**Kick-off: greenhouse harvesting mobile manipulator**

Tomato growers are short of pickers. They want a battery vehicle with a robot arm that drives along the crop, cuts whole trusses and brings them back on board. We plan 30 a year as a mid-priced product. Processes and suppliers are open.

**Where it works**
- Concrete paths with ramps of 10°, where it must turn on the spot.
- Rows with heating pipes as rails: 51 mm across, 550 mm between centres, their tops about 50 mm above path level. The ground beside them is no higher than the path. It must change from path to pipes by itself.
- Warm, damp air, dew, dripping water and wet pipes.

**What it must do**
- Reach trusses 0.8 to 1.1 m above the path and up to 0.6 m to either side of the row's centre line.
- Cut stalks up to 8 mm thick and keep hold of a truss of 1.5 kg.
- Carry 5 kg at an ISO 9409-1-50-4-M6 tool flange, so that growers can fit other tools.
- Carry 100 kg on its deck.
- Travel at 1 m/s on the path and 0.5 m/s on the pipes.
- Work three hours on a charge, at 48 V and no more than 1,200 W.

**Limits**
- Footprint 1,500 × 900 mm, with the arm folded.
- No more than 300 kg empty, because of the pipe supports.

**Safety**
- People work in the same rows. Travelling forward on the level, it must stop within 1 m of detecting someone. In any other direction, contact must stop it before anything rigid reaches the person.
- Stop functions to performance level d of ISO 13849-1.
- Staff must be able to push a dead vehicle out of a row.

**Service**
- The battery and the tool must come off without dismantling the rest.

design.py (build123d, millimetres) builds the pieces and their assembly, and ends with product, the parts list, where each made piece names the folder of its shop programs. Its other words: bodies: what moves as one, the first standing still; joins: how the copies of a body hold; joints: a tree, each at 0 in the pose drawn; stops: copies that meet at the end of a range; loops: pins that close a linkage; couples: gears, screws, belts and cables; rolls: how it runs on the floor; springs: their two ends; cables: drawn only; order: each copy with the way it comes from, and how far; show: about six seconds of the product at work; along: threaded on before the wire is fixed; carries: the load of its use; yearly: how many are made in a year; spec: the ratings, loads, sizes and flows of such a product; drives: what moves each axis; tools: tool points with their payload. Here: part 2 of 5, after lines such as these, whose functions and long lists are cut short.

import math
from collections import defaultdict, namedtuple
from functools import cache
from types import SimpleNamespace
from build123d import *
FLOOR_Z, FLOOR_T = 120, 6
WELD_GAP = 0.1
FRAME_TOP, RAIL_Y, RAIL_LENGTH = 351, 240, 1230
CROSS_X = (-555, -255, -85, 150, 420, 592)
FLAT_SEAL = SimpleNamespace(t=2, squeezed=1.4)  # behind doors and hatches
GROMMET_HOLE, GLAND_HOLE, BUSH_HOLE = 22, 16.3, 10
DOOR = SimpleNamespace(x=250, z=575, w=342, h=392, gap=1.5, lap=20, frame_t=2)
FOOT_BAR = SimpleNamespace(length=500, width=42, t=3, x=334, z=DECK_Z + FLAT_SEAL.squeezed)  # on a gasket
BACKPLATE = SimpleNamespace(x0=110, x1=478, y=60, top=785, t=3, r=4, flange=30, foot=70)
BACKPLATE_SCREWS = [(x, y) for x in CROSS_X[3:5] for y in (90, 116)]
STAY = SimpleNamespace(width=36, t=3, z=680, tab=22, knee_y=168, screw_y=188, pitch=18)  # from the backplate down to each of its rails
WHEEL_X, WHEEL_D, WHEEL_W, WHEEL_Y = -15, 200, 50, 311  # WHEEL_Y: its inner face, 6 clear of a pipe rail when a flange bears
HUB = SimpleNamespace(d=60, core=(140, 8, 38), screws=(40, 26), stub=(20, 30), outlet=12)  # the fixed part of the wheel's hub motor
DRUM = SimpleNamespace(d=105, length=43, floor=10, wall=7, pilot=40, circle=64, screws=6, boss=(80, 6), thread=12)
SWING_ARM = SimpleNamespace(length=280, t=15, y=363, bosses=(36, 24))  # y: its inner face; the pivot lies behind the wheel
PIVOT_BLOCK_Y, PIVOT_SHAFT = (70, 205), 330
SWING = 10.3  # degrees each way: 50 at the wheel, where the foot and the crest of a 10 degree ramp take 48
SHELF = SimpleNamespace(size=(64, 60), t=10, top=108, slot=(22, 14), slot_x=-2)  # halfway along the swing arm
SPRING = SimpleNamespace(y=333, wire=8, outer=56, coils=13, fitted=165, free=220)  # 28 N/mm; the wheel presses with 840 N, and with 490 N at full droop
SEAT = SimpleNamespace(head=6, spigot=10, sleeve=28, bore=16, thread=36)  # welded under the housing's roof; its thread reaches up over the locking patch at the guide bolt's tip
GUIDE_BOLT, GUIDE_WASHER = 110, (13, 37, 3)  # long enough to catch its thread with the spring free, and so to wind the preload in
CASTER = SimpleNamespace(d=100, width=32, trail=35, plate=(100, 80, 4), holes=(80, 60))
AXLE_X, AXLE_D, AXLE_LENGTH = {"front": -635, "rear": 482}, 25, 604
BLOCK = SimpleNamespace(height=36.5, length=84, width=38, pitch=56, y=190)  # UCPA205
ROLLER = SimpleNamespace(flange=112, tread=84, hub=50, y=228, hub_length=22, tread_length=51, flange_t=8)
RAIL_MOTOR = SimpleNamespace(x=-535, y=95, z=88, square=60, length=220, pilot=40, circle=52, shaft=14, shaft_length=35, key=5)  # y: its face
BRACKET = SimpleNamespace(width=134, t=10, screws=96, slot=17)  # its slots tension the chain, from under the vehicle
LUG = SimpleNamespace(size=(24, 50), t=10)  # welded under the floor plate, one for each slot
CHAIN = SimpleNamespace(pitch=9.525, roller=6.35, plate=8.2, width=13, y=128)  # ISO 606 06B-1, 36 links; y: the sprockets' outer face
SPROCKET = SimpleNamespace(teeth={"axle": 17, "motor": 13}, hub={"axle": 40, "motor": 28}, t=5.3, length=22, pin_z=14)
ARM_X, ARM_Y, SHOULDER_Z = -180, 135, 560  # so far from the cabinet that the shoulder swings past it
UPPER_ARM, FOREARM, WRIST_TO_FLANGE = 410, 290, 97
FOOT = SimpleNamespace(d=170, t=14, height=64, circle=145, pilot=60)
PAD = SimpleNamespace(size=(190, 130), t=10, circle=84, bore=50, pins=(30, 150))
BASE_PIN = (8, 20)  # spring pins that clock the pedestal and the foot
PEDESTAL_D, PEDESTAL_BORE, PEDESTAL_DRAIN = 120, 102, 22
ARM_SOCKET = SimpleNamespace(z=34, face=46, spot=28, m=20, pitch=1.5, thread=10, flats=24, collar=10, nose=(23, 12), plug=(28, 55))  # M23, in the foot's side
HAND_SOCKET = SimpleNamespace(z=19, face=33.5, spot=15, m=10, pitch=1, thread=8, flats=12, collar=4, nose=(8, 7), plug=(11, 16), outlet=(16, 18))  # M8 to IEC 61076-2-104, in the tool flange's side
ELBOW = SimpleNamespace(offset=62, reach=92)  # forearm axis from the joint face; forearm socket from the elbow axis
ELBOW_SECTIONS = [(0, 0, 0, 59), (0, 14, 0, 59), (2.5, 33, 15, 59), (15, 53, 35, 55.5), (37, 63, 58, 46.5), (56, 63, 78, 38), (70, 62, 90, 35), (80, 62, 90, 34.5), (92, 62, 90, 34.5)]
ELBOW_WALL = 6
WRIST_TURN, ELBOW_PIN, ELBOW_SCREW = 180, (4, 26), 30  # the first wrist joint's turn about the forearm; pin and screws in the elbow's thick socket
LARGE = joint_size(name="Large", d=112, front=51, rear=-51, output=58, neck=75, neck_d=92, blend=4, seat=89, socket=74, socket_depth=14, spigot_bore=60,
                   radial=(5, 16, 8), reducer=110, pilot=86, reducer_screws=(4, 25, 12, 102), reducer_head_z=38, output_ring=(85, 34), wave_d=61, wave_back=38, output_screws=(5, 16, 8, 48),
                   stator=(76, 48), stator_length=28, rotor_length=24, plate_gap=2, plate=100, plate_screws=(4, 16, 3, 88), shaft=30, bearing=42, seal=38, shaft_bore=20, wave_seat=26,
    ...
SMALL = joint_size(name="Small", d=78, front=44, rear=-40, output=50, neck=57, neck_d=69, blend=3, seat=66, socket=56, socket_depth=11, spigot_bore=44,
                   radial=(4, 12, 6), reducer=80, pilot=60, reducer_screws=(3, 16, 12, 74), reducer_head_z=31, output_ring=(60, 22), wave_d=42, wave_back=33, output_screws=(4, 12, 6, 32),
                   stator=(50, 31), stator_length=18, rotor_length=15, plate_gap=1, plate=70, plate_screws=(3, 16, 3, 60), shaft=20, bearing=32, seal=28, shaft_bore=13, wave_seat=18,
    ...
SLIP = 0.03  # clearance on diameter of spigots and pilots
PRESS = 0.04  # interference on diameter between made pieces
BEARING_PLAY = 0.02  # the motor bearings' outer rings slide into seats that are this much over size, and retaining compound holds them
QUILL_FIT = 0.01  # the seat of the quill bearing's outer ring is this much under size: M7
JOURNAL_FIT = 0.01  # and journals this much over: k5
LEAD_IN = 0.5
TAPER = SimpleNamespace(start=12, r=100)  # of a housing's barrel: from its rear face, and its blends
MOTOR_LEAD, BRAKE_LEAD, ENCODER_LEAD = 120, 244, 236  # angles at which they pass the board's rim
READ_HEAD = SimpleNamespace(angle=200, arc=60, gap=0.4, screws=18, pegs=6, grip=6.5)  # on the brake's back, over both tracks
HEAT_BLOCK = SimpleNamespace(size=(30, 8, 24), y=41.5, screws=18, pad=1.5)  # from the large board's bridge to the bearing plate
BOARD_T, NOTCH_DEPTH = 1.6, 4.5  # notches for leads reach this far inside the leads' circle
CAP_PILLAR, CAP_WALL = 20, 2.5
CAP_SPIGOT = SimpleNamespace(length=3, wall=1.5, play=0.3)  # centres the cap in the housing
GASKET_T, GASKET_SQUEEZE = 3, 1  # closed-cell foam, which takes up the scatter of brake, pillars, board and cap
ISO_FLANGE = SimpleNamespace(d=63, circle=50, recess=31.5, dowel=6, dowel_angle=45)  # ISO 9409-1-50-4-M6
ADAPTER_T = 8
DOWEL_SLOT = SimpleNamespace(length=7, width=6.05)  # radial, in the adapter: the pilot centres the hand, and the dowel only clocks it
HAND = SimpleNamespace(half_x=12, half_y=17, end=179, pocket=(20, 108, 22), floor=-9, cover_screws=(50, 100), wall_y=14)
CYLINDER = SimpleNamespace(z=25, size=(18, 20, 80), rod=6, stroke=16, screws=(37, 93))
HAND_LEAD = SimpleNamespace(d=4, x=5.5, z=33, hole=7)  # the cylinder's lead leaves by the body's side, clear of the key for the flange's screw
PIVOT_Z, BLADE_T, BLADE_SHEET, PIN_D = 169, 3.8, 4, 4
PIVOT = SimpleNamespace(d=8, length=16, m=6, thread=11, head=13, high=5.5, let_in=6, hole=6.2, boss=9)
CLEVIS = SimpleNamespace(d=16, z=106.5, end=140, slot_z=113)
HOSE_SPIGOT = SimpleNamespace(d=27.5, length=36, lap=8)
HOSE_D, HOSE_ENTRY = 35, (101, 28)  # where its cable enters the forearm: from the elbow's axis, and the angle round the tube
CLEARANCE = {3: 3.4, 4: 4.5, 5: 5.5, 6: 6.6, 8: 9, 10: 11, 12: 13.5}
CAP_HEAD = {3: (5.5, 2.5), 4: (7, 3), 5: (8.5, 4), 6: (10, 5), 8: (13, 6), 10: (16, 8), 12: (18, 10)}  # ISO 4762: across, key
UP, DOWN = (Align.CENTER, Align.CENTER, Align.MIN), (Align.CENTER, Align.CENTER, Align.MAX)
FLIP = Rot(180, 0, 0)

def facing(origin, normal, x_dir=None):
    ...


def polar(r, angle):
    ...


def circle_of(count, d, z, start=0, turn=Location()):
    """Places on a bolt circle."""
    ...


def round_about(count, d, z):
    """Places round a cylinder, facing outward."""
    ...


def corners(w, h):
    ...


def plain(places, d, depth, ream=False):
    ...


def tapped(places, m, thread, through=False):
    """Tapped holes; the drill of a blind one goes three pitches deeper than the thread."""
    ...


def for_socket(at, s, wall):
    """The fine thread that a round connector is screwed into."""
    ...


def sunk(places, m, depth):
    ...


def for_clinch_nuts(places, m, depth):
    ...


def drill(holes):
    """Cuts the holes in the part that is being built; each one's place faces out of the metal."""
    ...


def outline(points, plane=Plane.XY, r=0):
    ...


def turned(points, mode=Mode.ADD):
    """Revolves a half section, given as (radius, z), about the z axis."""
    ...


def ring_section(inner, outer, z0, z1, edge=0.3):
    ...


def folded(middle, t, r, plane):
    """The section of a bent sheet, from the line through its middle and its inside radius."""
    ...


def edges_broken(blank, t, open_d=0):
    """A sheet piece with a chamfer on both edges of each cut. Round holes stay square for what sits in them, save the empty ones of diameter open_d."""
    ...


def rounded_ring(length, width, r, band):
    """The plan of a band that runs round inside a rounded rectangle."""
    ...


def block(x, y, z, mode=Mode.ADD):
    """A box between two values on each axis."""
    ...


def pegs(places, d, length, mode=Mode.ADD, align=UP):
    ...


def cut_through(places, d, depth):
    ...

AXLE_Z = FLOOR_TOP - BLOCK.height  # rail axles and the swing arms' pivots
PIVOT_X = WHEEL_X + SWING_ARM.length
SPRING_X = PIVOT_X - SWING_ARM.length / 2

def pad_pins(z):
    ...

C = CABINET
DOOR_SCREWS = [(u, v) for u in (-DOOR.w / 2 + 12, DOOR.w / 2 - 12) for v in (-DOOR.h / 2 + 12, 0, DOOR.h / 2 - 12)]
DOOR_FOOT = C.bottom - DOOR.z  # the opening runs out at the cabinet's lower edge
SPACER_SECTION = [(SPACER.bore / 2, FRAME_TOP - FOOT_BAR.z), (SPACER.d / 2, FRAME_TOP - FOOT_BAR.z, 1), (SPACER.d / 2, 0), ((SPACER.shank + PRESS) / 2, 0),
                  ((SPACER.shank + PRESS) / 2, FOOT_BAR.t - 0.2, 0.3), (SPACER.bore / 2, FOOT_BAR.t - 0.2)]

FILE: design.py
@cache
def make_cabinet_spacer():
    """Its shoulder lies on z = 0, under the foot."""
    with BuildPart() as part:
        turned(SPACER_SECTION)
    return part.part


def door_frame_holes():
    return for_clinch_nuts([Pos(*p, DOOR.frame_t) for p in DOOR_SCREWS], 4, DOOR.frame_t)


@cache
def make_door_frame():
    sill = FOOT_BAR.z + FOOT_BAR.t + WELD_GAP - DOOR.z
    with BuildPart() as part:
        with BuildSketch():
            with Locations((0, sill)):
                RectangleRounded(DOOR.w + 28, DOOR.h / 2 + 14 - sill, 6, align=(Align.CENTER, Align.MIN))
            RectangleRounded(DOOR.w - 2 * DOOR.lap, DOOR.h - 2 * DOOR.lap, 10, mode=Mode.SUBTRACT)
        extrude(amount=DOOR.frame_t)
        drill(door_frame_holes())
    return part.part


def service_door_blank():
    with BuildPart() as part:
        with BuildSketch():
            with Locations((0, DOOR_FOOT)):
                RectangleRounded(DOOR.w, DOOR.h / 2 - DOOR_FOOT, 5, align=(Align.CENTER, Align.MIN))
            with Locations(*DOOR_SCREWS):
                Circle(2.5, mode=Mode.SUBTRACT)
        extrude(amount=C.t)
    return part.part


@cache
def make_service_door():
    return edges_broken(service_door_blank(), C.t)


@cache
def make_door_gasket():
    with BuildPart() as part:
        extrude(rounded_ring(DOOR.w, DOOR.h, 5, DOOR.lap), FLAT_SEAL.t, dir=(0, 0, 1))
        cut_through([Pos(*p, FLAT_SEAL.t) for p in DOOR_SCREWS], 5, FLAT_SEAL.t)
    return part.part


END_SIGN = SimpleNamespace(w=2 * C.half - 6, h=270, z=493, t=2)


@cache
def make_end_sign():
    with BuildPart() as part:
        with BuildSketch():
            RectangleRounded(END_SIGN.w, END_SIGN.h, 2)
        extrude(amount=END_SIGN.t)
    return part.part


# What the backplate carries: middle (x, z), size, and the pitch of its screws
CONTROLS = {"Arm controller": SimpleNamespace(at=(300, 455), size=(310, 150, 110), holes=(326, 110)),
            "Computer": SimpleNamespace(at=(224, 610), size=(180, 120, 60), holes=(196, 80)),
            "Tilt sensor": SimpleNamespace(at=(400, 550), size=(60, 30, 25), holes=(74, 12))}
CHASSIS_BOARD = SimpleNamespace(at=(410, 610), size=(100, 80), holes=(90, 70), t=1.6, pillar=10)
CHASSIS_PLUGS = {"supply": (-33, 32), "CAN": (-21, 32), "safety relay": (-6.5, 32), "Run lamp": (9, 32), "Mode switch": (19.5, 32), "Beacon": (32, 32),
                 "sonar 1": (-32, -32), "sonar 2": (-17.5, -32), "sonar 3": (-3, -32), "sonar 4": (11.5, -32)}
DIN_RAIL = SimpleNamespace(at=(294, 735), length=340, screws=(-160, 160))
DIN_UNITS = {"Breaker": (144, 36, 70), "Contactor": (187, 45, 85), "Second contactor": (235, 45, 85), "Precharge unit": (269, 18, 70), "Safety relay": (303, 45, 110),
             "Converter 24 V": (349, 40, 100), "Converter 12 V": (394, 40, 100), "Fuse block": (440, 44, 70)}  # x, width, depth
STAY_SCREWS = [(x + u * STAY.pitch / 2, STAY.z) for x in CROSS_X[3:5] for u in (-1, 1)]


def on_backplate(x, z, out=0):
    return facing((x, BACKPLATE.y - out, z), (0, -1, 0), (1, 0, 0))


def backplate_holes():
    pattern = lambda unit: [on_backplate(*unit.at) * Pos(*p) for p in corners(*unit.holes)]
    rail = [on_backplate(*DIN_RAIL.at) * Pos(u, 0) for u in DIN_RAIL.screws]
    return for_clinch_nuts([at for unit in CONTROLS.values() for at in pattern(unit)] + rail, 4, BACKPLATE.t) + for_clinch_nuts(pattern(CHASSIS_BOARD), 3, BACKPLATE.t)


@cache
def make_backplate():
    b = BACKPLATE
    bend, y = b.t + b.r, b.y + b.t / 2
    with BuildPart() as part:
        sides = [(b.x0 + b.t / 2, b.y + b.flange), (b.x0 + b.t / 2, y), (b.x1 - b.t / 2, y), (b.x1 - b.t / 2, b.y + b.flange)]
        extrude(folded(sides, b.t, b.r, Plane.XY.offset(FRAME_TOP + bend)), b.top - FRAME_TOP - bend, dir=(0, 0, 1))
        foot = [(y, b.top), (y, FRAME_TOP + b.t / 2), (b.y + b.foot, FRAME_TOP + b.t / 2)]
        extrude(folded(foot, b.t, b.r, Plane.YZ.offset(b.x0 + bend)), b.x1 - b.x0 - 2 * bend, dir=(1, 0, 0))
        cut_through([Pos(x, y, FRAME_TOP + b.t) for x, y in BACKPLATE_SCREWS], 8, b.t)
        cut_through([on_backplate(*p) for p in STAY_SCREWS], CLEARANCE[4], b.t)
        drill(backplate_holes())
    return part.part


def stay_holes():
    return for_clinch_nuts([on_backplate(u * STAY.pitch / 2, STAY.z, -BACKPLATE.t) for u in (-1, 1)], 4, STAY.t)


@cache
def make_backplate_stay():
    s = STAY
    y, z = BACKPLATE.y + BACKPLATE.t + s.t / 2, FRAME_TOP + s.t / 2
    with BuildPart() as part:
        extrude(folded([(y, s.z + s.tab / 2), (y, s.z - s.tab), (s.knee_y, z), (s.screw_y + 12, z)], s.t, s.t, Plane.YZ), s.width / 2, both=True)
        cut_through([Pos(0, s.screw_y, FRAME_TOP + s.t)], 8, s.t)
        drill(stay_holes())
    return part.part


@cache
def make_chassis_board():
    with BuildPart() as part:
        with BuildSketch():
            RectangleRounded(*CHASSIS_BOARD.size, 3)
            with Locations(*corners(*CHASSIS_BOARD.holes)):
                Circle(1.6, mode=Mode.SUBTRACT)
        extrude(amount=CHASSIS_BOARD.t)
    return part.part


# ================================================================ wheel drives and rail gear
HUB_AT = (WHEEL_X - PIVOT_X, WHEEL_D / 2 - AXLE_Z)  # the wheel's axis, seen from the pivot


def shelf_height(face, x, swing):
    """Where a face of the spring shelf, at that height as drawn, passes x when the arm has swung so far."""
    return AXLE_Z + (face - AXLE_Z + (PIVOT_X - x) * math.sin(math.radians(swing))) / math.cos(math.radians(swing))


BUMP_Z = math.ceil(10 * shelf_height(SHELF.top, SPRING_X - SEAT.sleeve / 2, SWING)) / 10  # the end of the spring seat's sleeve
DROOP_Z = math.floor(10 * shelf_height(SHELF.top - SHELF.t, SPRING_X - GUIDE_WASHER[1] / 2, -SWING)) / 10  # the top of the guide bolt's washer


def swing_arm_holes():
    return plain([Pos(0, 0, SWING_ARM.t)], AXLE_D, SWING_ARM.t, ream=True) + plain([Pos(*HUB_AT) * Pos(*p, SWING_ARM.t) for p in corners(*HUB.screws)], CLEARANCE[8], SWING_ARM.t)


def swing_arm_blank():
    """Drawn about its pivot. The hub's stub sits in a slot that is open below, so that a wheel drops straight out."""
    width, length = HUB.stub[0] + 0.4, 4 * HUB.stub[1]
    with BuildPart() as part:
        with BuildSketch():
            Circle(SWING_ARM.bosses[1])
            with Locations(HUB_AT):
                Circle(SWING_ARM.bosses[0])
            make_hull()
            with Locations((HUB_AT[0], HUB_AT[1] + HUB.stub[1] / 2 + 0.2 - length / 2)):
                SlotOverall(length, width, rotation=90, mode=Mode.SUBTRACT)
        extrude(amount=SWING_ARM.t)
        drill(swing_arm_holes())
    return part.part


@cache
def make_swing_arm():
    return edges_broken(swing_arm_blank(), SWING_ARM.t)


@cache
def make_pivot_shaft():
    with BuildPart() as part:
        Cylinder(AXLE_D / 2, PIVOT_SHAFT)
    return part.part


@cache
def make_spring_shelf():
    with BuildPart() as part:
        with BuildSketch():
            RectangleRounded(*SHELF.size, 3)
            with Locations((SHELF.slot_x, 0)):
                SlotOverall(*SHELF.slot, mode=Mode.SUBTRACT)
        extrude(amount=SHELF.t)
    return part.part


@cache
def make_suspension_spring():
    with BuildPart() as part:
        Cylinder(SPRING.outer / 2, SPRING.fitted, align=UP)
        Cylinder(SPRING.outer / 2 - SPRING.wire, SPRING.fitted, align=UP, mode=Mode.SUBTRACT)
    return part.part


SEAT_END, SEAT_SPIGOT = BUMP_Z - SHELF.top - SPRING.fitted, SPRING.outer - 2 * SPRING.wire - 1
SEAT_SECTION = [(6, SEAT_END), (SEAT.sleeve / 2, SEAT_END), (SEAT.sleeve / 2, -SEAT.spigot), (SEAT_SPIGOT / 2, -SEAT.spigot, 1), (SEAT_SPIGOT / 2, 0), (SPRING.outer / 2 + 1, 0, LEAD_IN),
                (SPRING.outer / 2 + 1, SEAT.head, LEAD_IN), (SEAT.bore / 2, SEAT.head), (SEAT.bore / 2, SEAT_END + SEAT.thread), (6, SEAT_END + SEAT.thread)]


@cache
def make_spring_seat():
    """Its sleeve guides the spring, takes the guide bolt, and is the bump stop."""
    with BuildPart() as part:
        turned(SEAT_SECTION)
    return part.part


HUB_FACE = SWING_ARM.y - WHEEL_Y  # from the wheel's inner face
HUB_SCREWS = [Pos(*p, HUB_FACE) for p in corners(*HUB.screws)]


@cache
def make_wheel_gearmotor():
    """The hub motor's fixed part: core, flange, and the stub with two flats that carries its cable out."""
    d, z0, z1 = HUB.core
    with BuildPart() as part:
        turned([(0, z0), (d / 2, z0), (d / 2, z1), (HUB.d / 2, z1), (HUB.d / 2, HUB_FACE), (0, HUB_FACE)])
        with BuildSketch(Plane.XY.offset(HUB_FACE)):
            SlotOverall(HUB.stub[1], HUB.stub[0], rotation=90)
        extrude(amount=SWING_ARM.t + HUB.outlet)
        cut_through(HUB_SCREWS, 8, 14)
    return part.part


def drum_screws(z):
    return circle_of(DRUM.screws, DRUM.circle, z, turn=FLIP)


@cache
def make_drive_wheel():
    """The hub motor's shell with its tyre, and the boss on its cover that takes the drum."""
    r, (d, z0, z1), bore = WHEEL_D / 2, HUB.core, HUB.d / 2 + 0.05
    room = [(bore, WHEEL_W - 6), (bore, z1 + 0.1), (d / 2 + 1, z1 + 0.1), (d / 2 + 1, z0 - 0.1), (0, z0 - 0.1)]
    pilot, (across, high) = (DRUM.pilot - 0.1) / 2, DRUM.boss
    boss = [(0, -high - 4), (pilot, -high - 4, LEAD_IN), (pilot, -high), (across / 2, -high, 1), (across / 2, 2)]
    with BuildPart() as part:
        turned([*boss, (r - 18, 2), (r - 16, 0), (r, 0, 3), (r, WHEEL_W, 3), (r - 9, WHEEL_W), (r - 9, WHEEL_W - 2), (r - 16, WHEEL_W - 2), (r - 20, WHEEL_W - 6), *room])
        cut_through(drum_screws(-high), 6, DRUM.thread)
    return part.part


DRUM_SECTION = [(DRUM.pilot / 2, 0, LEAD_IN), (DRUM.d / 2, 0, 1), (DRUM.d / 2, -DRUM.length, 2), (DRUM.d / 2 - DRUM.wall, -DRUM.length, LEAD_IN), (DRUM.d / 2 - DRUM.wall, -DRUM.floor, 2), (DRUM.pilot / 2, -DRUM.floor, LEAD_IN)]


def rail_drum_holes():
    return plain(drum_screws(-DRUM.floor), CLEARANCE[6], DRUM.floor)


@cache
def make_rail_drum():
    with BuildPart() as part:
        turned(DRUM_SECTION)
        drill(rail_drum_holes())
    return part.part


def motor_lug_holes():
    return tapped([Pos(0, 0, LUG.t)], 8, LUG.t, True)


@cache
def make_motor_lug():
    """Drawn about its screw, which lies level with the rail motor's axis."""
    with BuildPart() as part:
        with BuildSketch() as sketch:
            with Locations((0, FLOOR_Z - RAIL_MOTOR.z)):
                Rectangle(*LUG.size, align=(Align.CENTER, Align.MAX))
            fillet(sketch.vertices().group_by(Axis.Y)[0], 6)
        extrude(amount=LUG.t)
        drill(motor_lug_holes())
    return part.part


def motor_bracket_holes():
    return plain(circle_of(4, RAIL_MOTOR.circle, BRACKET.t, 45), CLEARANCE[5], BRACKET.t)


@cache
def make_motor_bracket():
    """Drawn about the rail motor's axis; it slides along the floor plate's underside, between the pipes."""
    with BuildPart() as part:
        with BuildSketch() as sketch:
            with Locations((0, FLOOR_Z - RAIL_MOTOR.z)):
                Rectangle(BRACKET.width, FLOOR_Z - RAIL_MOTOR.z + RAIL_MOTOR.square / 2, align=(Align.CENTER, Align.MAX))
            fillet(sketch.vertices().group_by(Axis.Y)[0], 10)
            Circle(RAIL_MOTOR.pilot / 2, mode=Mode.SUBTRACT)
            with GridLocations(BRACKET.screws, 0, 2, 1):
                SlotOverall(BRACKET.slot, CLEARANCE[8], mode=Mode.SUBTRACT)
        extrude(amount=BRACKET.t)
        drill(motor_bracket_holes())
    return part.part


@cache
def make_rail_gearmotor():
    m = RAIL_MOTOR
    with BuildPart() as part:
        with BuildSketch():
            RectangleRounded(m.square, m.square, 6)
        extrude(amount=-m.length)
        turned(ring_section(17.2, m.pilot - SLIP, -1, 3, LEAD_IN))
        cut_through([Pos()], 17.2, 20)
        block((0, m.square / 2 + 14), (-12, 12), (-m.length + 5, -m.length + 25))  # its socket
        cut_through(circle_of(4, m.circle, 0, 45), 5, 8)
    return part.part


MOTOR_SHOULDER = CHAIN.y - SPROCKET.length - RAIL_MOTOR.y


@cache
def make_rail_gearmotor_shaft():
    m = RAIL_MOTOR
    with BuildPart() as part:
        turned([(0, -19.9), (8.5, -19.9), (8.5, MOTOR_SHOULDER), (m.shaft / 2, MOTOR_SHOULDER), (m.shaft / 2, m.shaft_length, LEAD_IN), (0, m.shaft_length)])
        block((0, m.shaft / 2 + 2), (-m.key / 2, m.key / 2), (MOTOR_SHOULDER + 2, m.shaft_length - 3))  # DIN 6885 key
    return part.part


def pitch_radius(which):
    return CHAIN.pitch / 2 / math.sin(math.pi / SPROCKET.teeth[which])


TOOTH_TIP = 2  # above the pitch circle
SPROCKET_FIXING = {which: facing((0, -d / 2, SPROCKET.pin_z), (0, -1, 0)) for which, d in SPROCKET.hub.items()}


@cache
def make_sprocket(which):
    """Its teeth lie on z = 0. The axle's is pinned; the motor's has a keyway and a set screw."""
    m = RAIL_MOTOR
    with BuildPart() as part:
        with BuildSketch():
            Circle(pitch_radius(which) + TOOTH_TIP)
            with PolarLocations(pitch_radius(which), SPROCKET.teeth[which]):
                Circle(CHAIN.roller / 2, mode=Mode.SUBTRACT)
        extrude(amount=SPROCKET.t)
        Cylinder(SPROCKET.hub[which] / 2, SPROCKET.length, align=UP)
        pegs([Pos()], AXLE_D if which == "axle" else m.shaft, SPROCKET.length, Mode.SUBTRACT)
        if which == "axle":
            cut_through([SPROCKET_FIXING[which]], SPROCKET_PIN[0], SPROCKET.hub[which])
        else:
            block((0, m.shaft / 2 + 2.3), (-m.key / 2, m.key / 2), (0, SPROCKET.length), Mode.SUBTRACT)
            cut_through([SPROCKET_FIXING[which]], 5, SPROCKET.hub[which] / 2)
    return part.part


@cache
def make_chain():
    """Drawn about the axle's sprocket as one band with a groove for the teeth"""
    centres = {"axle": (0, 0), "motor": (RAIL_MOTOR.x - AXLE_X["front"], RAIL_MOTOR.z - AXLE_Z)}
    with BuildPart() as part:
        for over, width, mode in ((CHAIN.plate / 2, CHAIN.width, Mode.ADD), (-CHAIN.plate / 2, CHAIN.width, Mode.SUBTRACT), (TOOTH_TIP, SPROCKET.t + 0.4, Mode.SUBTRACT)):
            with BuildSketch(Plane.XY.offset(SPROCKET.t / 2)):
                for which, centre in centres.items():
                    with Locations(centre):
                        Circle(pitch_radius(which) + over)
                make_hull()
            extrude(amount=width / 2, both=True, mode=mode)
    return part.part


@cache
def make_caster_plate():
    """Hangs from z = 0."""
    with BuildPart() as part:
        with BuildSketch():
            RectangleRounded(*CASTER.plate[:2], 8)
            with Locations(*corners(*CASTER.holes)):
                Circle(CLEARANCE[8] / 2, mode=Mode.SUBTRACT)
        extrude(amount=-CASTER.plate[2])
        Cylinder(33, 12.5, align=DOWN)
    return part.part


CASTER_AXLE_Z = CASTER.d / 2 - FLOOR_Z


@cache
def make_caster_fork():
    half = CASTER.width / 2 + 1
    with BuildPart() as part:
        with BuildSketch(Plane.XZ):
            with Locations((CASTER.trail, CASTER_AXLE_Z)):
                Circle(13)
            with Locations((0, -15.6)):
                Rectangle(50, 6)
            make_hull()
        extrude(amount=half + 3, both=True)
        block((-40, 60), (-half, half), (-100, -17.6), Mode.SUBTRACT)
        pegs([Pos(0, 0, -12.6)], 66, 5, align=DOWN)
        pegs([Pos(CASTER.trail, 0, CASTER_AXLE_Z) * Rot(90, 0, 0)], 12, 2 * half + 12, align=(Align.CENTER,) * 3)
    return part.part


@cache
def make_caster_wheel():
    r, w = CASTER.d / 2, CASTER.width / 2
    half = [(6.05, w + 0.8), (14, w + 0.8), (16, w - 5), (r - 14, w - 5), (r - 11, w), (r, w, 3), (r, 2), (r - 2, 1)]
    with BuildPart() as part:
        turned(half + [(p[0], -p[1], *p[2:]) for p in reversed(half)])
    return part.part


ROLLER_PIN, SPROCKET_PIN = (8, ROLLER.hub), (6, SPROCKET.hub["axle"])


def rail_axle_holes():
    across = lambda z: facing((0, AXLE_D / 2, z), (0, 1, 0))
    return plain([across(s * (ROLLER.y + ROLLER.hub_length / 2)) for s in (-1, 1)], ROLLER_PIN[0], AXLE_D) + plain([across(SPROCKET.pin_z - CHAIN.y)], SPROCKET_PIN[0], AXLE_D)


@cache
def make_rail_axle():
    """Both are alike; only the front one takes a sprocket."""
    with BuildPart() as part:
        Cylinder(AXLE_D / 2, AXLE_LENGTH)
        drill(rail_axle_holes())
    return part.part


ROLLER_FLANGE_Z = ROLLER.hub_length + ROLLER.tread_length
ROLLER_END = ROLLER_FLANGE_Z + ROLLER.flange_t
ROLLER_SECTION = [(AXLE_D / 2, 0, LEAD_IN), (ROLLER.hub / 2, 0, 1), (ROLLER.hub / 2, ROLLER.hub_length), (ROLLER.tread / 2, ROLLER.hub_length, 1), (ROLLER.tread / 2, ROLLER_FLANGE_Z - 3),
                  (ROLLER.flange / 2, ROLLER_FLANGE_Z + 1, LEAD_IN), (ROLLER.flange / 2, ROLLER_END, 1), (ROLLER.flange / 2 - 10, ROLLER_END), (ROLLER.flange / 2 - 13, ROLLER_END - 3), (AXLE_D / 2, ROLLER_END - 3, LEAD_IN)]
ROLLER_FIXING = facing((0, ROLLER.hub / 2, ROLLER.hub_length / 2), (0, 1, 0))


def rail_roller_holes():
    return plain([ROLLER_FIXING], *ROLLER_PIN)


@cache
def make_rail_roller():
    with BuildPart() as part:
        turned(ROLLER_SECTION)
        drill(rail_roller_holes())
    return part.part


BLOCK_HOLES = [facing((u * BLOCK.pitch / 2, BLOCK.height, 0), (0, 1, 0)) for u in (-1, 1)]
BLOCK_SET_SCREW = facing((0, -17, 16), (0, -1, 0))


@cache
def make_pillow_block():
    with BuildPart() as part:
        with BuildSketch():
            Circle(35)
            with Locations((0, BLOCK.height - 8)):
                Rectangle(BLOCK.length, 16)
            make_hull()
            Circle(17.05, mode=Mode.SUBTRACT)
        extrude(amount=12, both=True)
        block((-BLOCK.length / 2, BLOCK.length / 2), (BLOCK.height - 16, BLOCK.height), (-BLOCK.width / 2, BLOCK.width / 2))
        cut_through(BLOCK_HOLES, 10, 15)
    return part.part


@cache
def make_pillow_block_ring():
    with BuildPart() as part:
        turned(ring_section(AXLE_D, 34, -14, 20))
        cut_through([BLOCK_SET_SCREW], 6, 6)
    return part.part


# ================================================================ arm joints
def neck_of(j):
    """The socket in a housing's neck: the origin lies in its face, and z points into it."""
    return facing((j.neck, 0, 0), (-1, 0, 0), (0, 0, 1))


def socket_screws(j, seat=None):
    """The radial screws of a socket or a spigot, seen from its face."""
    return round_about(j.radial[2], seat or j.seat, j.socket_depth / 2)


def socket_pin(j, seat=None, turn=0):
    """The radial pin of a socket: it runs into the spigot's notch, and so brings the screws' holes into line."""
    return Rot(0, 0, turn) * facing(((seat or j.seat) / 2, 0, j.socket_depth / 2), (1, 0, 0))


def socket_holes(j, at, seat=None, turn=0):
    wall = ((seat or j.seat) - j.socket) / 2 + 1
    return sunk([at * p for p in socket_screws(j, seat)], j.radial[0], wall) + plain([at * socket_pin(j, seat, turn)], j.socket_pin[0], wall)


def notch_size(j):
    """Width of a spigot's notch, and its floor above the shoulder."""
    return j.socket_pin[0] + 0.1, (j.socket_depth - j.socket_pin[0]) / 2 - 0.5


def spigot_notch(j, at):
    width, floor = notch_size(j)
    with Locations(at * Pos(j.socket / 2, 0, floor)):
        Box(j.socket - j.spigot_bore + 2, width, j.socket_depth, align=UP, mode=Mode.SUBTRACT)


def spigot_holes(j, at):
    return tapped([at * p for p in socket_screws(j, j.socket)], j.radial[0], (j.socket - j.spigot_bore) / 2 + 0.5, True)


def socket_section(j):
    return [(0, -1), (j.socket / 2 + LEAD_IN, -1), (j.socket / 2 + LEAD_IN, 0), (j.socket / 2, LEAD_IN), (j.socket / 2, j.socket_depth), (0, j.socket_depth)]


def machined_socket(j, at, seat, outside):
    """Cuts a socket into the part that is being built, and the seat round it that the screws' heads lie in."""
    for section in (socket_section(j), [(seat / 2, -1), (outside / 2 + 3, -1), (outside / 2 + 3, j.socket_depth), (seat / 2, j.socket_depth)]):
        add(at * Solid.revolve(outline(section, Plane.XZ).face(), 360, Axis.Z), mode=Mode.SUBTRACT)


def housing_bores(j):
    """The bores of a housing as (diameter, floor), from the front and from the rear."""
    return [(j.pocket, j.seat_z), (j.pilot, j.reducer_z), (j.seal, j.wall_z + j.bearing_w)], [(j.plate, j.plate_z), (j.stator[0], j.wall_z), (j.bearing + BEARING_PLAY, j.wall_z + j.bearing_w)]


def cable_slot(j):
    """The way from the neck to the rear room: width, its ends on z, and its floor on x."""
    return j.cable_slot, (j.plate_z - j.cable_slot / 2, 6), j.cable_r - 3.5


def reducer_screws(j, z):
    return circle_of(j.reducer_screws[2], j.reducer_screws[3], z, 180 / j.reducer_screws[2])


def plate_screws(j, z):
    return circle_of(j.plate_screws[2], j.plate_screws[3], z, 60, FLIP)


def brake_screws(j, z):
    return circle_of(3, j.brake_circle, z, 30, FLIP)


def pillar_places(j, z):
    return circle_of(3, j.pillars, z, 30, FLIP)


def between_screws(screws, z, steps):
    """Two pins on a bolt circle, unevenly spaced, so that the part goes on one way only."""
    return [Pos(*polar(screws[3] / 2, step * 360 / screws[2]), z) for step in steps]


def reducer_pins(j, z):
    return between_screws(j.reducer_screws, z, (1, 5))


def output_pins(j, z):
    return between_screws(j.output_screws, z, (0.5, 2.5))


def on_read_head(j, angle, z):
    return [Pos(*polar(j.tracks[0] + 5, READ_HEAD.angle + s * angle), z) * FLIP for s in (-1, 1)]


def heat_block_screws(z):
    return [Pos(s * HEAT_BLOCK.screws / 2, HEAT_BLOCK.y, z) for s in (-1, 1)]


def output_screws(j, z):
    return circle_of(j.output_screws[2], j.output_screws[3], z)


def housing_holes(j):
    """For the reducer's screws and pins, for the bearing plate, and round the neck."""
    front = tapped(reducer_screws(j, j.seat_z), j.reducer_screws[0], 2.5 * j.reducer_screws[0]) + plain(reducer_pins(j, j.seat_z), j.pin[0], j.pin[1] / 2 + 1)
    return front, tapped(plate_screws(j, j.plate_z), j.plate_screws[0], 9), socket_holes(j, neck_of(j))


def housing_body(j, stock=0):
    """The outside of a housing: barrel and neck, blended."""
    with BuildPart() as part:
        with BuildSketch(Plane.XZ):
            with BuildLine():
                rear, front = (j.d / 2, j.rear - stock), (j.barrel / 2, j.front + stock)
                FilletPolyline(rear, (j.d / 2, j.rear + TAPER.start), (j.barrel / 2, j.wall_z), front, radius=TAPER.r)
                Polyline(front, (0, front[1]), (0, rear[1]), rear)
            make_face()
        revolve(axis=Axis.Z)
        pegs([neck_of(j) * Pos(0, 0, -stock)], j.neck_d, j.neck + stock)
        fillet([e for e in part.edges() if e.geom_type == GeomType.BSPLINE], j.blend)
    return part.part


def housing(j):
    front, rear = housing_bores(j)
    width, (z0, z1), floor = cable_slot(j)
    body = housing_body(j)
    with BuildPart() as part:
        add(body)
        for bores, mouth, way in ((front, j.front, 1), (rear, j.rear, -1)):
            for d, depth in bores:
                turned([(0, depth), (d / 2, depth), (d / 2, mouth - way * LEAD_IN), (d / 2 + LEAD_IN, mouth), (0, mouth)], Mode.SUBTRACT)
                mouth = depth
        machined_socket(j, neck_of(j), j.seat, j.neck_d)
        with BuildSketch(Plane.YZ.offset(floor)):
            with Locations((0, (z0 + z1) / 2)):
                SlotOverall(z1 - z0, width, rotation=90)
        extrude(amount=j.neck - floor, mode=Mode.SUBTRACT)
        drill([h for holes in housing_holes(j) for h in holes])
    return part.part


def spigot_section(j, z, way=1):
    """From the shoulder at z up the spigot to its bore."""
    end = z + way * (j.socket_depth - 1)
    return [((j.socket - SLIP) / 2, z), ((j.socket - SLIP) / 2, end, LEAD_IN), (j.spigot_bore / 2, end, LEAD_IN)]


def pilot_z(j):
    return j.flange_z - 4


def output_flange_section(j):
    pilot, bore, rim = (j.output_ring[1] - SLIP) / 2, j.inner_bearing[0] / 2, j.barrel / 2 - 0.5
    return [(bore, pilot_z(j), LEAD_IN), (pilot, pilot_z(j), LEAD_IN), (pilot, j.flange_z), (rim, j.flange_z, 0.3), (rim, j.output, 2), *spigot_section(j, j.output), (j.spigot_bore / 2, j.output), (bore, j.output, LEAD_IN)]


def output_flange_holes(j):
    t = j.output - j.flange_z
    return plain(output_screws(j, j.output), CLEARANCE[j.output_screws[0]], t) + plain(output_pins(j, j.output), j.pin[0], t) + spigot_holes(j, Pos(0, 0, j.output))


def output_flange(j):
    with BuildPart() as part:
        turned(output_flange_section(j))
        spigot_notch(j, Pos(0, 0, j.output))
        drill(output_flange_holes(j))
    return part.part


def output_shaft_section(j):
    outer, bore, seat = j.quill[0] / 2, j.quill[1] / 2, j.inner_bearing[0] / 2
    end, shoulder = j.track_z - 0.5, j.shaft_end + 4
    return [(bore, end), (seat, end, 0.3), (seat, shoulder), (outer, shoulder), (outer, pilot_z(j)), (seat + PRESS / 2, pilot_z(j)), (seat + PRESS / 2, j.output - 0.5, 0.3), (bore, j.output - 0.5)]


def output_shaft(j):
    """Carries the cable through the joint, and the output encoder's ring at its rear end."""
    with BuildPart() as part:
        turned(output_shaft_section(j))
    return part.part

def motor_shaft_section(j):
    r, hub, bore, inner = (j.shaft + JOURNAL_FIT) / 2, j.shaft / 2 - 1, j.shaft_bore / 2, (j.inner_bearing[1] - QUILL_FIT) / 2
    step, wave = j.plate_z - j.bearing_w, j.reducer_z + 1
    return [(inner, j.shaft_end, 0.3), (hub, j.shaft_end, 0.3), (hub, step + 0.2), (r, step + 0.2, LEAD_IN), (r, j.wall_z - 2), (j.collar / 2, j.wall_z - 2), (j.collar / 2, j.wall_z), (r, j.wall_z),
            (r, wave, LEAD_IN), (j.wave_seat / 2, wave), (j.wave_seat / 2, j.wave_back, LEAD_IN), (bore, j.wave_back), (bore, j.shaft_end + 4), (inner, j.shaft_end + 4)]


def shaft_flats(j):
    """The flats that drive wave generator and brake hub: their height on x, and their ends on z."""
    return [(j.wave_seat / 2 - 0.8, j.reducer_z + 4, j.wave_back + 1), (j.shaft / 2 - 1.6, j.shaft_end - 1, j.brake_z - 2)]


def key_seat(j):
    """Middle on z, and floor on x."""
    return j.rotor_z + j.rotor_length / 2, j.shaft / 2 - j.key[0] / 2


def motor_shaft(j):
    middle, floor = key_seat(j)
    with BuildPart() as part:
        turned(motor_shaft_section(j))
        for x, z0, z1 in shaft_flats(j):
            block((x, j.shaft), (-j.shaft, j.shaft), (z0, z1), Mode.SUBTRACT)
        with BuildSketch(Plane.YZ.offset(floor)):
            with Locations((0, middle)):
                SlotOverall(j.key[1], j.key[0], rotation=90)
        extrude(amount=j.key[0], mode=Mode.SUBTRACT)
    return part.part


def rotor_spacer_section(j):
    return [p[:2] for p in ring_section(j.shaft + 0.1, j.collar, j.plate_z, j.rotor_z)]


def rotor_spacer(j):
    with BuildPart() as part:
        turned(rotor_spacer_section(j))
    return part.part


def bearing_plate_section(j):
    r, seat, lip = (j.plate - SLIP) / 2, (j.bearing + BEARING_PLAY) / 2, j.bearing / 2 - 2
    floor = j.plate_z - j.bearing_w - 0.2  # clear of the bearing, so that the plate seats on the housing
    return [(lip, j.brake_z), (r, j.brake_z, LEAD_IN), (r, j.plate_z, LEAD_IN), (seat, j.plate_z, LEAD_IN), (seat, floor), (lip, floor)]


def bearing_plate_holes(j):
    t = j.plate_z - j.brake_z
    holes = plain(plate_screws(j, j.brake_z), CLEARANCE[j.plate_screws[0]], t) + tapped(brake_screws(j, j.brake_z) + pillar_places(j, j.brake_z), 3, t, True)
    return holes + (sunk(heat_block_screws(j.plate_z), 3, t) if j is LARGE else [])


def plate_window(j):
    """Open at the rim, and wide enough for the trunk's plugs: its ends on x, its width, its corners."""
    return (j.cable_r - NOTCH_DEPTH, j.plate / 2 + 8), j.notch + 1, 3


def bearing_plate(j):
    (x0, x1), width, r = plate_window(j)
    with BuildPart() as part:
        turned(bearing_plate_section(j))
        with BuildSketch(Plane.XY.offset(j.brake_z)):
            with Locations(((x0 + x1) / 2, 0)):
                RectangleRounded(x1 - x0, width, r)
            with Locations(Rot(0, 0, MOTOR_LEAD) * Pos(j.plate / 2, 0)):  # the motor's lead is laid in from the rim
                SlotOverall(j.plate - 2 * j.lead_r + 5, j.lead_slot)
        extrude(amount=j.plate_z - j.brake_z, mode=Mode.SUBTRACT)
        drill(bearing_plate_holes(j))
    return part.part


def heat_block_holes():
    return tapped([Pos(at.position.X, 0) * FLIP for at in heat_block_screws(0)], 3, 8)


@cache
def make_heat_block():
    with BuildPart() as part:
        Box(*HEAT_BLOCK.size, align=UP)
        drill(heat_block_holes())
    return part.part


@cache
def make_gap_pad():
    with BuildPart() as part:
        Box(*HEAT_BLOCK.size[:2], HEAT_BLOCK.pad, align=UP)
    return part.part


CAP_SCREW_DROP = BOARD_T + CAP_PILLAR + 3  # from the board's underside to the heads of the cap's screws


def joint_cap(j, hose_at=None):
    """hose_at: the place of a spigot's end, if the cap has one for the hose."""
    rim, boss, s = j.rear - GASKET_T + GASKET_SQUEEZE, j.board_z - BOARD_T - CAP_PILLAR, CAP_SPIGOT
    r, tip = (j.plate - s.play) / 2, j.rear + s.length
    with BuildPart() as part:
        if hose_at:
            pegs([hose_at], HOSE_SPIGOT.d, HOSE_SPIGOT.length, align=DOWN)
        for inset, mode in ((0, Mode.ADD), (CAP_WALL, Mode.SUBTRACT)):
            with BuildSketch(Plane.XZ) as section:
                Polygon((0, rim), (0, j.cap_z + inset), (j.d / 2 - inset, j.cap_z + inset), (j.d / 2 - inset, rim), align=None)
                fillet(section.vertices().sort_by_distance((j.d, j.cap_z, 0))[0], j.cap_edge - inset)
            revolve(axis=Axis.Z, mode=mode)
        turned([(r - s.wall, rim - 2), (j.d / 2 - 1, rim - 2), (j.d / 2 - 1, rim), (r, rim), (r, tip, LEAD_IN), (r - s.wall, tip)])
        pegs(pillar_places(j, boss), 10, boss - j.cap_z - 2)
        cut_through(pillar_places(j, j.cap_z), 6.4, j.board_z - CAP_SCREW_DROP - j.cap_z)
        cut_through(pillar_places(j, j.cap_z), CLEARANCE[3], boss - j.cap_z)
        if hose_at:
            cut_through([hose_at], BUSH_HOLE, HOSE_SPIGOT.length)
    return part.part


def cap_gasket(j):
    with BuildPart() as part:
        with BuildSketch(Plane.XY.offset(j.rear)):
            Circle(j.d / 2)
            Circle(j.plate / 2, mode=Mode.SUBTRACT)
        extrude(amount=-GASKET_T)
    return part.part


BAND_WALL, BAND_STRETCH = 3, 2


def band(j):
    """Stretched over the screws of a socket."""
    with BuildPart() as part:
        Cylinder((j.seat - BAND_STRETCH) / 2 + BAND_WALL, j.socket_depth - 0.5, align=UP)
        Cylinder((j.seat - BAND_STRETCH) / 2, j.socket_depth, align=UP, mode=Mode.SUBTRACT)
    return part.part


def joint_board(j):
    """It faces the cap, so its y is the joint's -y."""
    with BuildPart() as part:
        with BuildSketch():
            Circle(j.board / 2)
            Circle(j.board_bore / 2, mode=Mode.SUBTRACT)
            for angle, width in ((0, j.notch), (MOTOR_LEAD, j.lead_slot), ((BRAKE_LEAD + ENCODER_LEAD) / 2, j.notch - 3)):  # trunk; motor; brake and encoder
                with Locations(Rot(0, 0, -angle) * Pos(j.board / 2 + width, 0)):
                    SlotOverall(j.board + 2 * (width - j.cable_r + NOTCH_DEPTH), width, mode=Mode.SUBTRACT)
            with PolarLocations(j.pillars / 2, 3, -30):
                Circle(1.6, mode=Mode.SUBTRACT)
        extrude(amount=BOARD_T)
    return part.part


# ---------------------------------------------------------------- the made pieces of both joint sizes
@cache
def make_large_housing():
    return housing(LARGE)


@cache
def make_small_housing():
    return housing(SMALL)


@cache
def make_large_output_flange():
    return output_flange(LARGE)


@cache
def make_small_output_flange():
    return output_flange(SMALL)


@cache
def make_large_output_shaft():
    return output_shaft(LARGE)


@cache
def make_small_output_shaft():
    return output_shaft(SMALL)


@cache
def make_large_motor_shaft():
    return motor_shaft(LARGE)


@cache
def make_small_motor_shaft():
    return motor_shaft(SMALL)


@cache
def make_large_rotor_spacer():
    return rotor_spacer(LARGE)


@cache
def make_small_rotor_spacer():
    return rotor_spacer(SMALL)


@cache
def make_large_bearing_plate():
    return bearing_plate(LARGE)


@cache
def make_small_bearing_plate():
    return bearing_plate(SMALL)


@cache
def make_large_cap():
    return joint_cap(LARGE)


@cache
def make_small_cap():
    return joint_cap(SMALL)


@cache
def make_hose_cap():
    """The first wrist joint's cap; its spigot reaches into the hose."""
    return joint_cap(SMALL, (Pos(FOREARM, 0, 0) * Rot(0, 180, 0)).inverse() * HOSE_MOUTH)


@cache
def make_large_joint_board():
    return joint_board(LARGE)


@cache
def make_small_joint_board():
    return joint_board(SMALL)


@cache
def make_large_gasket():
    return cap_gasket(LARGE)


@cache
def make_small_gasket():
    return cap_gasket(SMALL)


@cache
def make_large_band():
    return band(LARGE)


@cache
def make_small_band():
    return band(SMALL)


# ---------------------------------------------------------------- what is bought for a joint
@cache
def make_reducer_ring(j):
    """Fixed part of the strain wave unit: outer race and spline, with a pilot, and an O-ring groove in its bolt face."""
    step, pilot, bore, race = j.wave_back + 1, (j.pilot - SLIP) / 2, j.wave_d / 2 + 0.3, j.output_ring[0] / 2 + 0.1
    with BuildPart() as part:
        turned([(bore, j.reducer_z + 0.3), (pilot, j.reducer_z + 0.3, LEAD_IN), (pilot, j.seat_z), (j.reducer / 2, j.seat_z, LEAD_IN), (j.reducer / 2, j.front), (race, j.front), (race, step), (bore, step)])
        turned(ring_section(o_ring_bore(j), o_ring_bore(j) + 4, j.seat_z - 1, j.seat_z + 1.2, 0.1), Mode.SUBTRACT)
        cut_through(reducer_screws(j, j.front), CLEARANCE[j.reducer_screws[0]], j.front - j.seat_z)
        cut_through(reducer_screws(j, j.front), CAP_HEAD[j.reducer_screws[0]][0] + 2, j.front - j.reducer_head_z)
        pegs(reducer_pins(j, j.seat_z), j.pin[0], j.pin[1] / 2 + 1, Mode.SUBTRACT)
    return part.part


def o_ring_bore(j):
    return j.pilot + 3


@cache
def make_reducer_o_ring(j):
    with BuildPart() as part:
        Torus(o_ring_bore(j) / 2 + 0.75, 0.75)
    return part.part


@cache
def make_reducer_output(j):
    with BuildPart() as part:
        turned(ring_section(*j.output_ring[::-1], j.wave_back + 1.1, j.flange_z, LEAD_IN))
        turned(ring_section(j.output_ring[1] + 2, j.output_ring[1] + 6, j.wave_back + 0.2, j.wave_back + 2))
        cut_through(output_screws(j, j.flange_z), j.output_screws[0], j.flange_z - j.wave_back - 1.1)
        cut_through(output_pins(j, j.output), j.pin[0], j.pin[1] + 1)
    return part.part


def d_bored(section, d, flat):
    """A ring whose bore of diameter d has a flat."""
    x, z0, z1 = flat
    low, high = min(p[1] for p in section), max(p[1] for p in section)
    with BuildPart() as part:
        turned(section)
        half = math.sqrt(d * d / 4 - x * x)
        block((x + 0.02, d / 2 + 0.5), (-half, half), (max(z0 + 0.5, low), min(z1 - 0.5, high)))
    return part.part


@cache
def make_wave_generator(j):
    return d_bored(ring_section(j.wave_seat + 0.02, j.wave_d, j.reducer_z + 1, j.wave_back, LEAD_IN), j.wave_seat, shaft_flats(j)[0])


@cache
def make_brake_hub(j):
    return d_bored(ring_section(j.shaft - 2, j.collar, j.brake_back - 0.5, j.plate_z - j.bearing_w), j.shaft - 2, shaft_flats(j)[1])


@cache
def make_brake(j):
    """Its pilot sits in the bearing plate; its back carries the encoder's read head."""
    with BuildPart() as part:
        turned(ring_section(j.collar + 0.6, j.brake, j.brake_back, j.brake_z))
        turned(ring_section(j.collar + 0.6, j.bearing - 4 - SLIP, j.brake_z - 1, j.brake_z + 1.5))
        cut_through(brake_screws(j, j.brake_back), CLEARANCE[3], 12)
        cut_through(brake_screws(j, j.brake_back), 6.2, 3.5)
        cut_through(on_read_head(j, READ_HEAD.screws, j.brake_back), 3, 6)
        cut_through(on_read_head(j, READ_HEAD.pegs, j.brake_back), 2, 2.5)
    return part.part


def ring(inner, outer, z0, z1, edge=0.3):
    with BuildPart() as part:
        turned(ring_section(inner, outer, z0, z1, edge))
    return part.part


@cache
def make_stator(j):
    return ring(j.stator[1], j.stator[0] - 0.04, j.wall_z - j.stator_length, j.wall_z, LEAD_IN)


@cache
def make_rotor(j):
    with BuildPart() as part:
        turned(ring_section(j.shaft + 0.04, j.stator[1] - 1, j.rotor_z, j.wall_z - 2))
        block((0, j.shaft / 2 + j.key[0] / 2 + 0.2), (-j.key[0] / 2, j.key[0] / 2), (j.rotor_z, j.wall_z), Mode.SUBTRACT)
    return part.part


@cache
def make_rotor_key(j):
    middle, floor = key_seat(j)
    with BuildPart() as part:
        with BuildSketch(Plane.YZ.offset(floor)):
            with Locations((0, middle)):
                SlotOverall(j.key[1], j.key[0], rotation=90)
        extrude(amount=j.key[0])
    return part.part


@cache
def make_bearing_rings(bore, outer, width):
    """Inner and outer ring of a thin ball bearing."""
    split = bore + 0.32 * (outer - bore)
    return ring(bore, split, 0, width), ring(split + 0.1, outer, 0, width)


@cache
def make_shaft_seal(j):
    return ring(j.shaft + 0.04, j.seal + 0.2, j.reducer_z - j.seal_w, j.reducer_z)  # its lip is drawn just clear of the shaft


@cache
def make_cable_liner(j):
    """Keeps the twisting cables off the output shaft's bore and its edges."""
    return ring(j.quill[1] - 1, j.quill[1] - 0.05, j.track_z - 0.5, j.output, 0.1)


@cache
def make_motor_encoder(j):
    outer, inner, _ = j.tracks
    with BuildPart() as part:
        turned([(j.shaft / 2 - 0.98, j.brake_back - 0.5), (j.shaft / 2 - 0.98, j.shaft_end), (inner, j.shaft_end), (inner, j.track_z), (outer, j.track_z), (outer, j.brake_back - 0.5)])
    return part.part


@cache
def make_output_encoder(j):
    with BuildPart() as part:
        bore = j.inner_bearing[0] / 2 + 0.02
        turned([(bore, j.shaft_end), (bore, j.track_z), (j.tracks[2], j.track_z), (j.tracks[2], j.shaft_end - 1), (bore + 0.7, j.shaft_end - 1), (bore + 0.7, j.shaft_end)])
    return part.part


def read_head_rim(j):
    return j.tracks[0] + 9


@cache
def make_read_head(j):
    """Reads the fine multipole tracks of both rings, whose fields die out within a millimetre; two pegs place it on the brake."""
    h, inner, foot, outer = READ_HEAD, j.inner_bearing[0] / 2 + 1, j.tracks[0] + 0.6, read_head_rim(j)
    section = [(inner, j.track_z - h.gap), (foot, j.track_z - h.gap), (foot, j.brake_back), (outer, j.brake_back), (outer, j.head_z), (inner, j.head_z)]
    with BuildPart() as part:
        revolve(outline(section, Plane.XZ.rotated((0, 0, h.angle - h.arc / 2))), Axis.Z, h.arc)
        pegs(on_read_head(j, h.pegs, j.brake_back), 2 - SLIP, 2, align=DOWN)
        cut_through(on_read_head(j, h.screws, j.head_z), CLEARANCE[3], j.brake_back - j.head_z)
        cut_through(on_read_head(j, h.screws, j.head_z), 6.2, j.brake_back - h.grip - j.head_z)
    return part.part


# ================================================================ links of the arm
PEDESTAL_Z = FRAME_TOP + PAD.t
FOOT_Z = SHOULDER_Z - LARGE.output - FOOT.height
PEDESTAL_HEIGHT, PEDESTAL_FLOOR = FOOT_Z - PEDESTAL_Z, 12
PEDESTAL_SECTION = [(PEDESTAL_DRAIN / 2, 0, LEAD_IN), (PEDESTAL_D / 2, 0, 1), (PEDESTAL_D / 2, PEDESTAL_HEIGHT - 20), (PEDESTAL_D / 2 + 4, PEDESTAL_HEIGHT - 16), (FOOT.d / 2, PEDESTAL_HEIGHT - 16, 1), (FOOT.d / 2, PEDESTAL_HEIGHT, 1),
                    (PEDESTAL_BORE / 2, PEDESTAL_HEIGHT, LEAD_IN), (PEDESTAL_BORE / 2, PEDESTAL_FLOOR), (PEDESTAL_DRAIN / 2, PEDESTAL_FLOOR, LEAD_IN)]


def foot_pin(z):
    return Pos(FOOT.circle / 2, 0, z)


def pedestal_holes():
    return (plain(circle_of(6, PAD.circle, PEDESTAL_FLOOR), CLEARANCE[8], PEDESTAL_FLOOR) + plain(pad_pins(PEDESTAL_FLOOR), BASE_PIN[0], PEDESTAL_FLOOR)
            + tapped(circle_of(4, FOOT.circle, PEDESTAL_HEIGHT, 45), 8, 16, True) + plain([foot_pin(PEDESTAL_HEIGHT)], BASE_PIN[0], 16))


@cache
def make_pedestal():
    with BuildPart() as part:
        turned(PEDESTAL_SECTION)
        drill(pedestal_holes())
    return part.part


FOOT_SOCKET = Pos(0, 0, FOOT.height) * FLIP
FOOT_NECK_Z = FOOT.height - LARGE.socket_depth
FOOT_SECTION = [(FOOT.pilot / 2, -4, 1), ((PEDESTAL_BORE - 0.1) / 2, -4, LEAD_IN), ((PEDESTAL_BORE - 0.1) / 2, 0), (FOOT.d / 2, 0, LEAD_IN), (FOOT.d / 2, FOOT.t, 2), (60, FOOT.t), (52, FOOT.t + 8), (LARGE.neck_d / 2 + 1, FOOT_NECK_Z),
                (LARGE.seat / 2, FOOT_NECK_Z), (LARGE.seat / 2, FOOT.height), (LARGE.socket / 2, FOOT.height, LEAD_IN), (LARGE.socket / 2, FOOT_NECK_Z), (FOOT.pilot / 2, FOOT_NECK_Z)]


ARM_SOCKET_AT = facing((ARM_SOCKET.face, 0, ARM_SOCKET.z), (1, 0, 0), (0, 0, 1))


def arm_foot_holes():
    return (plain(circle_of(4, FOOT.circle, FOOT.t, 45), CLEARANCE[8], FOOT.t) + plain([foot_pin(FOOT.t)], BASE_PIN[0], FOOT.t) + socket_holes(LARGE, FOOT_SOCKET)
            + for_socket(ARM_SOCKET_AT, ARM_SOCKET, ARM_SOCKET.face - FOOT.pilot / 2 + 2))


@cache
def make_arm_foot():
    with BuildPart() as part:
        turned(FOOT_SECTION)
        pegs([ARM_SOCKET_AT], ARM_SOCKET.spot, ARM_SOCKET.collar, Mode.SUBTRACT)
        drill(arm_foot_holes())
    return part.part


def make_connector_socket(s):
    with BuildPart() as part:
        hexagon_bar(s.flats, s.collar)
        turned([(0, -s.thread), (s.m / 2, -s.thread, LEAD_IN), (s.m / 2, 0), (s.nose[0] / 2, s.collar), (s.nose[0] / 2, s.collar + s.nose[1], LEAD_IN), (0, s.collar + s.nose[1])])
    return part.part


def make_connector_plug(s, angled=False):
    """Drawn about its socket's face; an angled one lets its lead out along x."""
    (d, length), mouth, floor = s.plug, s.collar + 1, s.collar + s.nose[1]
    with BuildPart() as part:
        turned([(s.nose[0] / 2, mouth), (d / 2, mouth, LEAD_IN), (d / 2, mouth + length, d / 8), (0, mouth + length), (0, floor), (s.nose[0] / 2, floor)])
        if angled:
            pegs([facing((0, 0, s.outlet[0]), (1, 0, 0))], d - 3, s.outlet[1])
    return part.part


UPPER_TUBE, FORE_TUBE = UPPER_ARM - 2 * LARGE.neck, FOREARM - ELBOW.reach - SMALL.neck  # between their shoulders


def tube_section(j, length):
    return [*spigot_section(j, 0, -1)[::-1], (j.tube[0] / 2, 0), (j.tube[0] / 2, length), *spigot_section(j, length)]


LEAD_ENTRY = Rot(0, 0, HOSE_ENTRY[1]) * facing((SMALL.tube[0] / 2, 0, HOSE_ENTRY[0] - ELBOW.reach), (1, 0, 0))


def tube_holes(j, length):
    return spigot_holes(j, FLIP) + spigot_holes(j, Pos(0, 0, length)) + (plain([LEAD_ENTRY], BUSH_HOLE, (j.tube[0] - j.spigot_bore) / 2 + 1) if j is SMALL else [])


def tube_notches(j, length):
    """The places of both spigots; the forearm's notches lie on its -x side."""
    turn = Rot(0, 0, WRIST_TURN if j is SMALL else 0)
    return [FLIP * turn, Pos(0, 0, length) * turn]


def arm_tube(j, length):
    with BuildPart() as part:
        turned(tube_section(j, length))
        for at in tube_notches(j, length):
            spigot_notch(j, at)
        drill(tube_holes(j, length))
    return part.part


@cache
def make_upper_arm_tube():
    return arm_tube(LARGE, UPPER_TUBE)


@cache
def make_forearm_tube():
    return arm_tube(SMALL, FORE_TUBE)


ELBOW_SOCKET, ELBOW_SEAT = facing((ELBOW.reach, 0, ELBOW.offset), (-1, 0, 0), (0, 0, 1)), LARGE.barrel - 4
ELBOW_ROOM = {0: LARGE.socket / 2 - 3, 1: LARGE.socket / 2 - 3, 2: 43, 5: 30, 6: 26, 7: SMALL.socket / 2 - 3, 8: SMALL.socket / 2 - 3}  # the cored way narrows at both sockets


def elbow_loft(room=False):
    """The elbow's outside, or the room that its core leaves."""
    with BuildPart() as part:
        for k, (x, z, turn, r) in enumerate(ELBOW_SECTIONS):
            with BuildSketch(Plane(Pos(x, 0, z) * Rot(0, turn, 0))):
                Circle(ELBOW_ROOM.get(k, r - ELBOW_WALL) if room else r)
        loft()
    return part.part


def elbow_holes():
    return socket_holes(LARGE, Location(), ELBOW_SEAT) + socket_holes(SMALL, ELBOW_SOCKET, turn=WRIST_TURN)


@cache
def make_elbow():
    outside, room = elbow_loft(), elbow_loft(True)
    with BuildPart() as part:
        add(outside)
        add(room, mode=Mode.SUBTRACT)
        machined_socket(LARGE, Location(), ELBOW_SEAT, LARGE.barrel)
        machined_socket(SMALL, ELBOW_SOCKET, SMALL.seat, SMALL.neck_d)
        drill(elbow_holes())
    return part.part


FLANGE_LENGTH = WRIST_TO_FLANGE - SMALL.output
TOOL_FLANGE_SECTION = [(SMALL.socket / 2, 0, LEAD_IN), (SMALL.seat / 2, 0), (SMALL.seat / 2, SMALL.socket_depth), (SMALL.neck_d / 2, SMALL.socket_depth), (SMALL.neck_d / 2, 30), (ISO_FLANGE.d / 2, 38), (ISO_FLANGE.d / 2, FLANGE_LENGTH, LEAD_IN),
                       (ISO_FLANGE.recess / 2, FLANGE_LENGTH, LEAD_IN), (ISO_FLANGE.recess / 2, FLANGE_LENGTH - 6), (12, FLANGE_LENGTH - 6), (12, 27), (24, 27), (24, SMALL.socket_depth), (SMALL.socket / 2, SMALL.socket_depth)]


COAX_ENTRY = facing((SMALL.neck_d / 2, 0, 19), (1, 0, 0))  # the camera's cable goes into the arm here
HAND_SOCKET_AT = facing((0, -HAND_SOCKET.face, HAND_SOCKET.z), (0, -1, 0), (0, 0, 1))


def flange_dowel(z):
    return Pos(*polar(ISO_FLANGE.circle / 2, ISO_FLANGE.dowel_angle), z)


def tool_flange_holes():
    return (tapped(circle_of(4, ISO_FLANGE.circle, FLANGE_LENGTH), 6, 11) + plain([flange_dowel(FLANGE_LENGTH)], ISO_FLANGE.dowel, 8, ream=True)
            + socket_holes(SMALL, Location()) + plain([COAX_ENTRY], BUSH_HOLE, 12) + for_socket(HAND_SOCKET_AT, HAND_SOCKET, 11))


@cache
def make_tool_flange():
    with BuildPart() as part:
        turned(TOOL_FLANGE_SECTION)
        pegs([HAND_SOCKET_AT], HAND_SOCKET.spot, HAND_SOCKET.collar, Mode.SUBTRACT)
        drill(tool_flange_holes())
    return part.part


# ================================================================ hand
ADAPTER_SECTION = [(0, -5), ((ISO_FLANGE.recess - SLIP) / 2, -5, LEAD_IN), ((ISO_FLANGE.recess - SLIP) / 2, 0), (ISO_FLANGE.d / 2, 0, LEAD_IN), (ISO_FLANGE.d / 2, ADAPTER_T, LEAD_IN), (0, ADAPTER_T)]
BODY_SCREW_Y, BODY_PINS = (-10, 10), ((-8, 6), (8, 6))


def hand_adapter_holes():
    return (plain(circle_of(4, ISO_FLANGE.circle, ADAPTER_T), CLEARANCE[6], ADAPTER_T)
            + sunk([Pos(0, y, -5) * FLIP for y in BODY_SCREW_Y], 4, ADAPTER_T + 5) + plain([Pos(*p, ADAPTER_T) for p in BODY_PINS], SMALL.pin[0], 6))


@cache
def make_hand_adapter():
    with BuildPart() as part:
        turned(ADAPTER_SECTION)
        drill(hand_adapter_holes())
        with BuildSketch():
            with Locations(flange_dowel(0)):
                SlotOverall(DOWEL_SLOT.length, DOWEL_SLOT.width, rotation=ISO_FLANGE.dowel_angle)
        extrude(amount=ADAPTER_T, mode=Mode.SUBTRACT)
    return part.part


def on_hand(x, y, z, way=1):
    return facing((x, y, z), (way, 0, 0), (0, 0, 1))


ANVIL_X, CHANNEL_W, CHANNEL_END = -BLADE_T - 0.05, CLEVIS.d + 0.3, PIVOT_Z - 10
COVER_SCREWS = [(s * HAND.wall_y, z) for s in (-1, 1) for z in HAND.cover_screws]


PIVOT_SEAT, LEAD_EXIT = on_hand(ANVIL_X - PIVOT.let_in, 0, PIVOT_Z), facing((HAND_LEAD.x, -HAND.half_y, HAND_LEAD.z), (0, -1, 0))
HAND_WALL = HAND.half_y - HAND.pocket[2] / 2


def hand_body_holes():
    """From the top, from the rear, and from the side."""
    top = (tapped([on_hand(HAND.half_x, y, z) for y, z in COVER_SCREWS], 3, 8) + plain([PIVOT_SEAT], PIVOT.hole, HAND.half_x + ANVIL_X - PIVOT.let_in)
           + plain([on_hand(HAND.floor, 0, z) for z in CYLINDER.screws], CLEARANCE[3], HAND.half_x + HAND.floor))
    pins = plain([Pos(*p, ADAPTER_T) * FLIP for p in BODY_PINS], SMALL.pin[0], 6)
    return top, tapped([Pos(0, y, ADAPTER_T) * FLIP for y in BODY_SCREW_Y], 4, 8.2) + pins, plain([LEAD_EXIT], HAND_LEAD.hole, HAND_WALL)
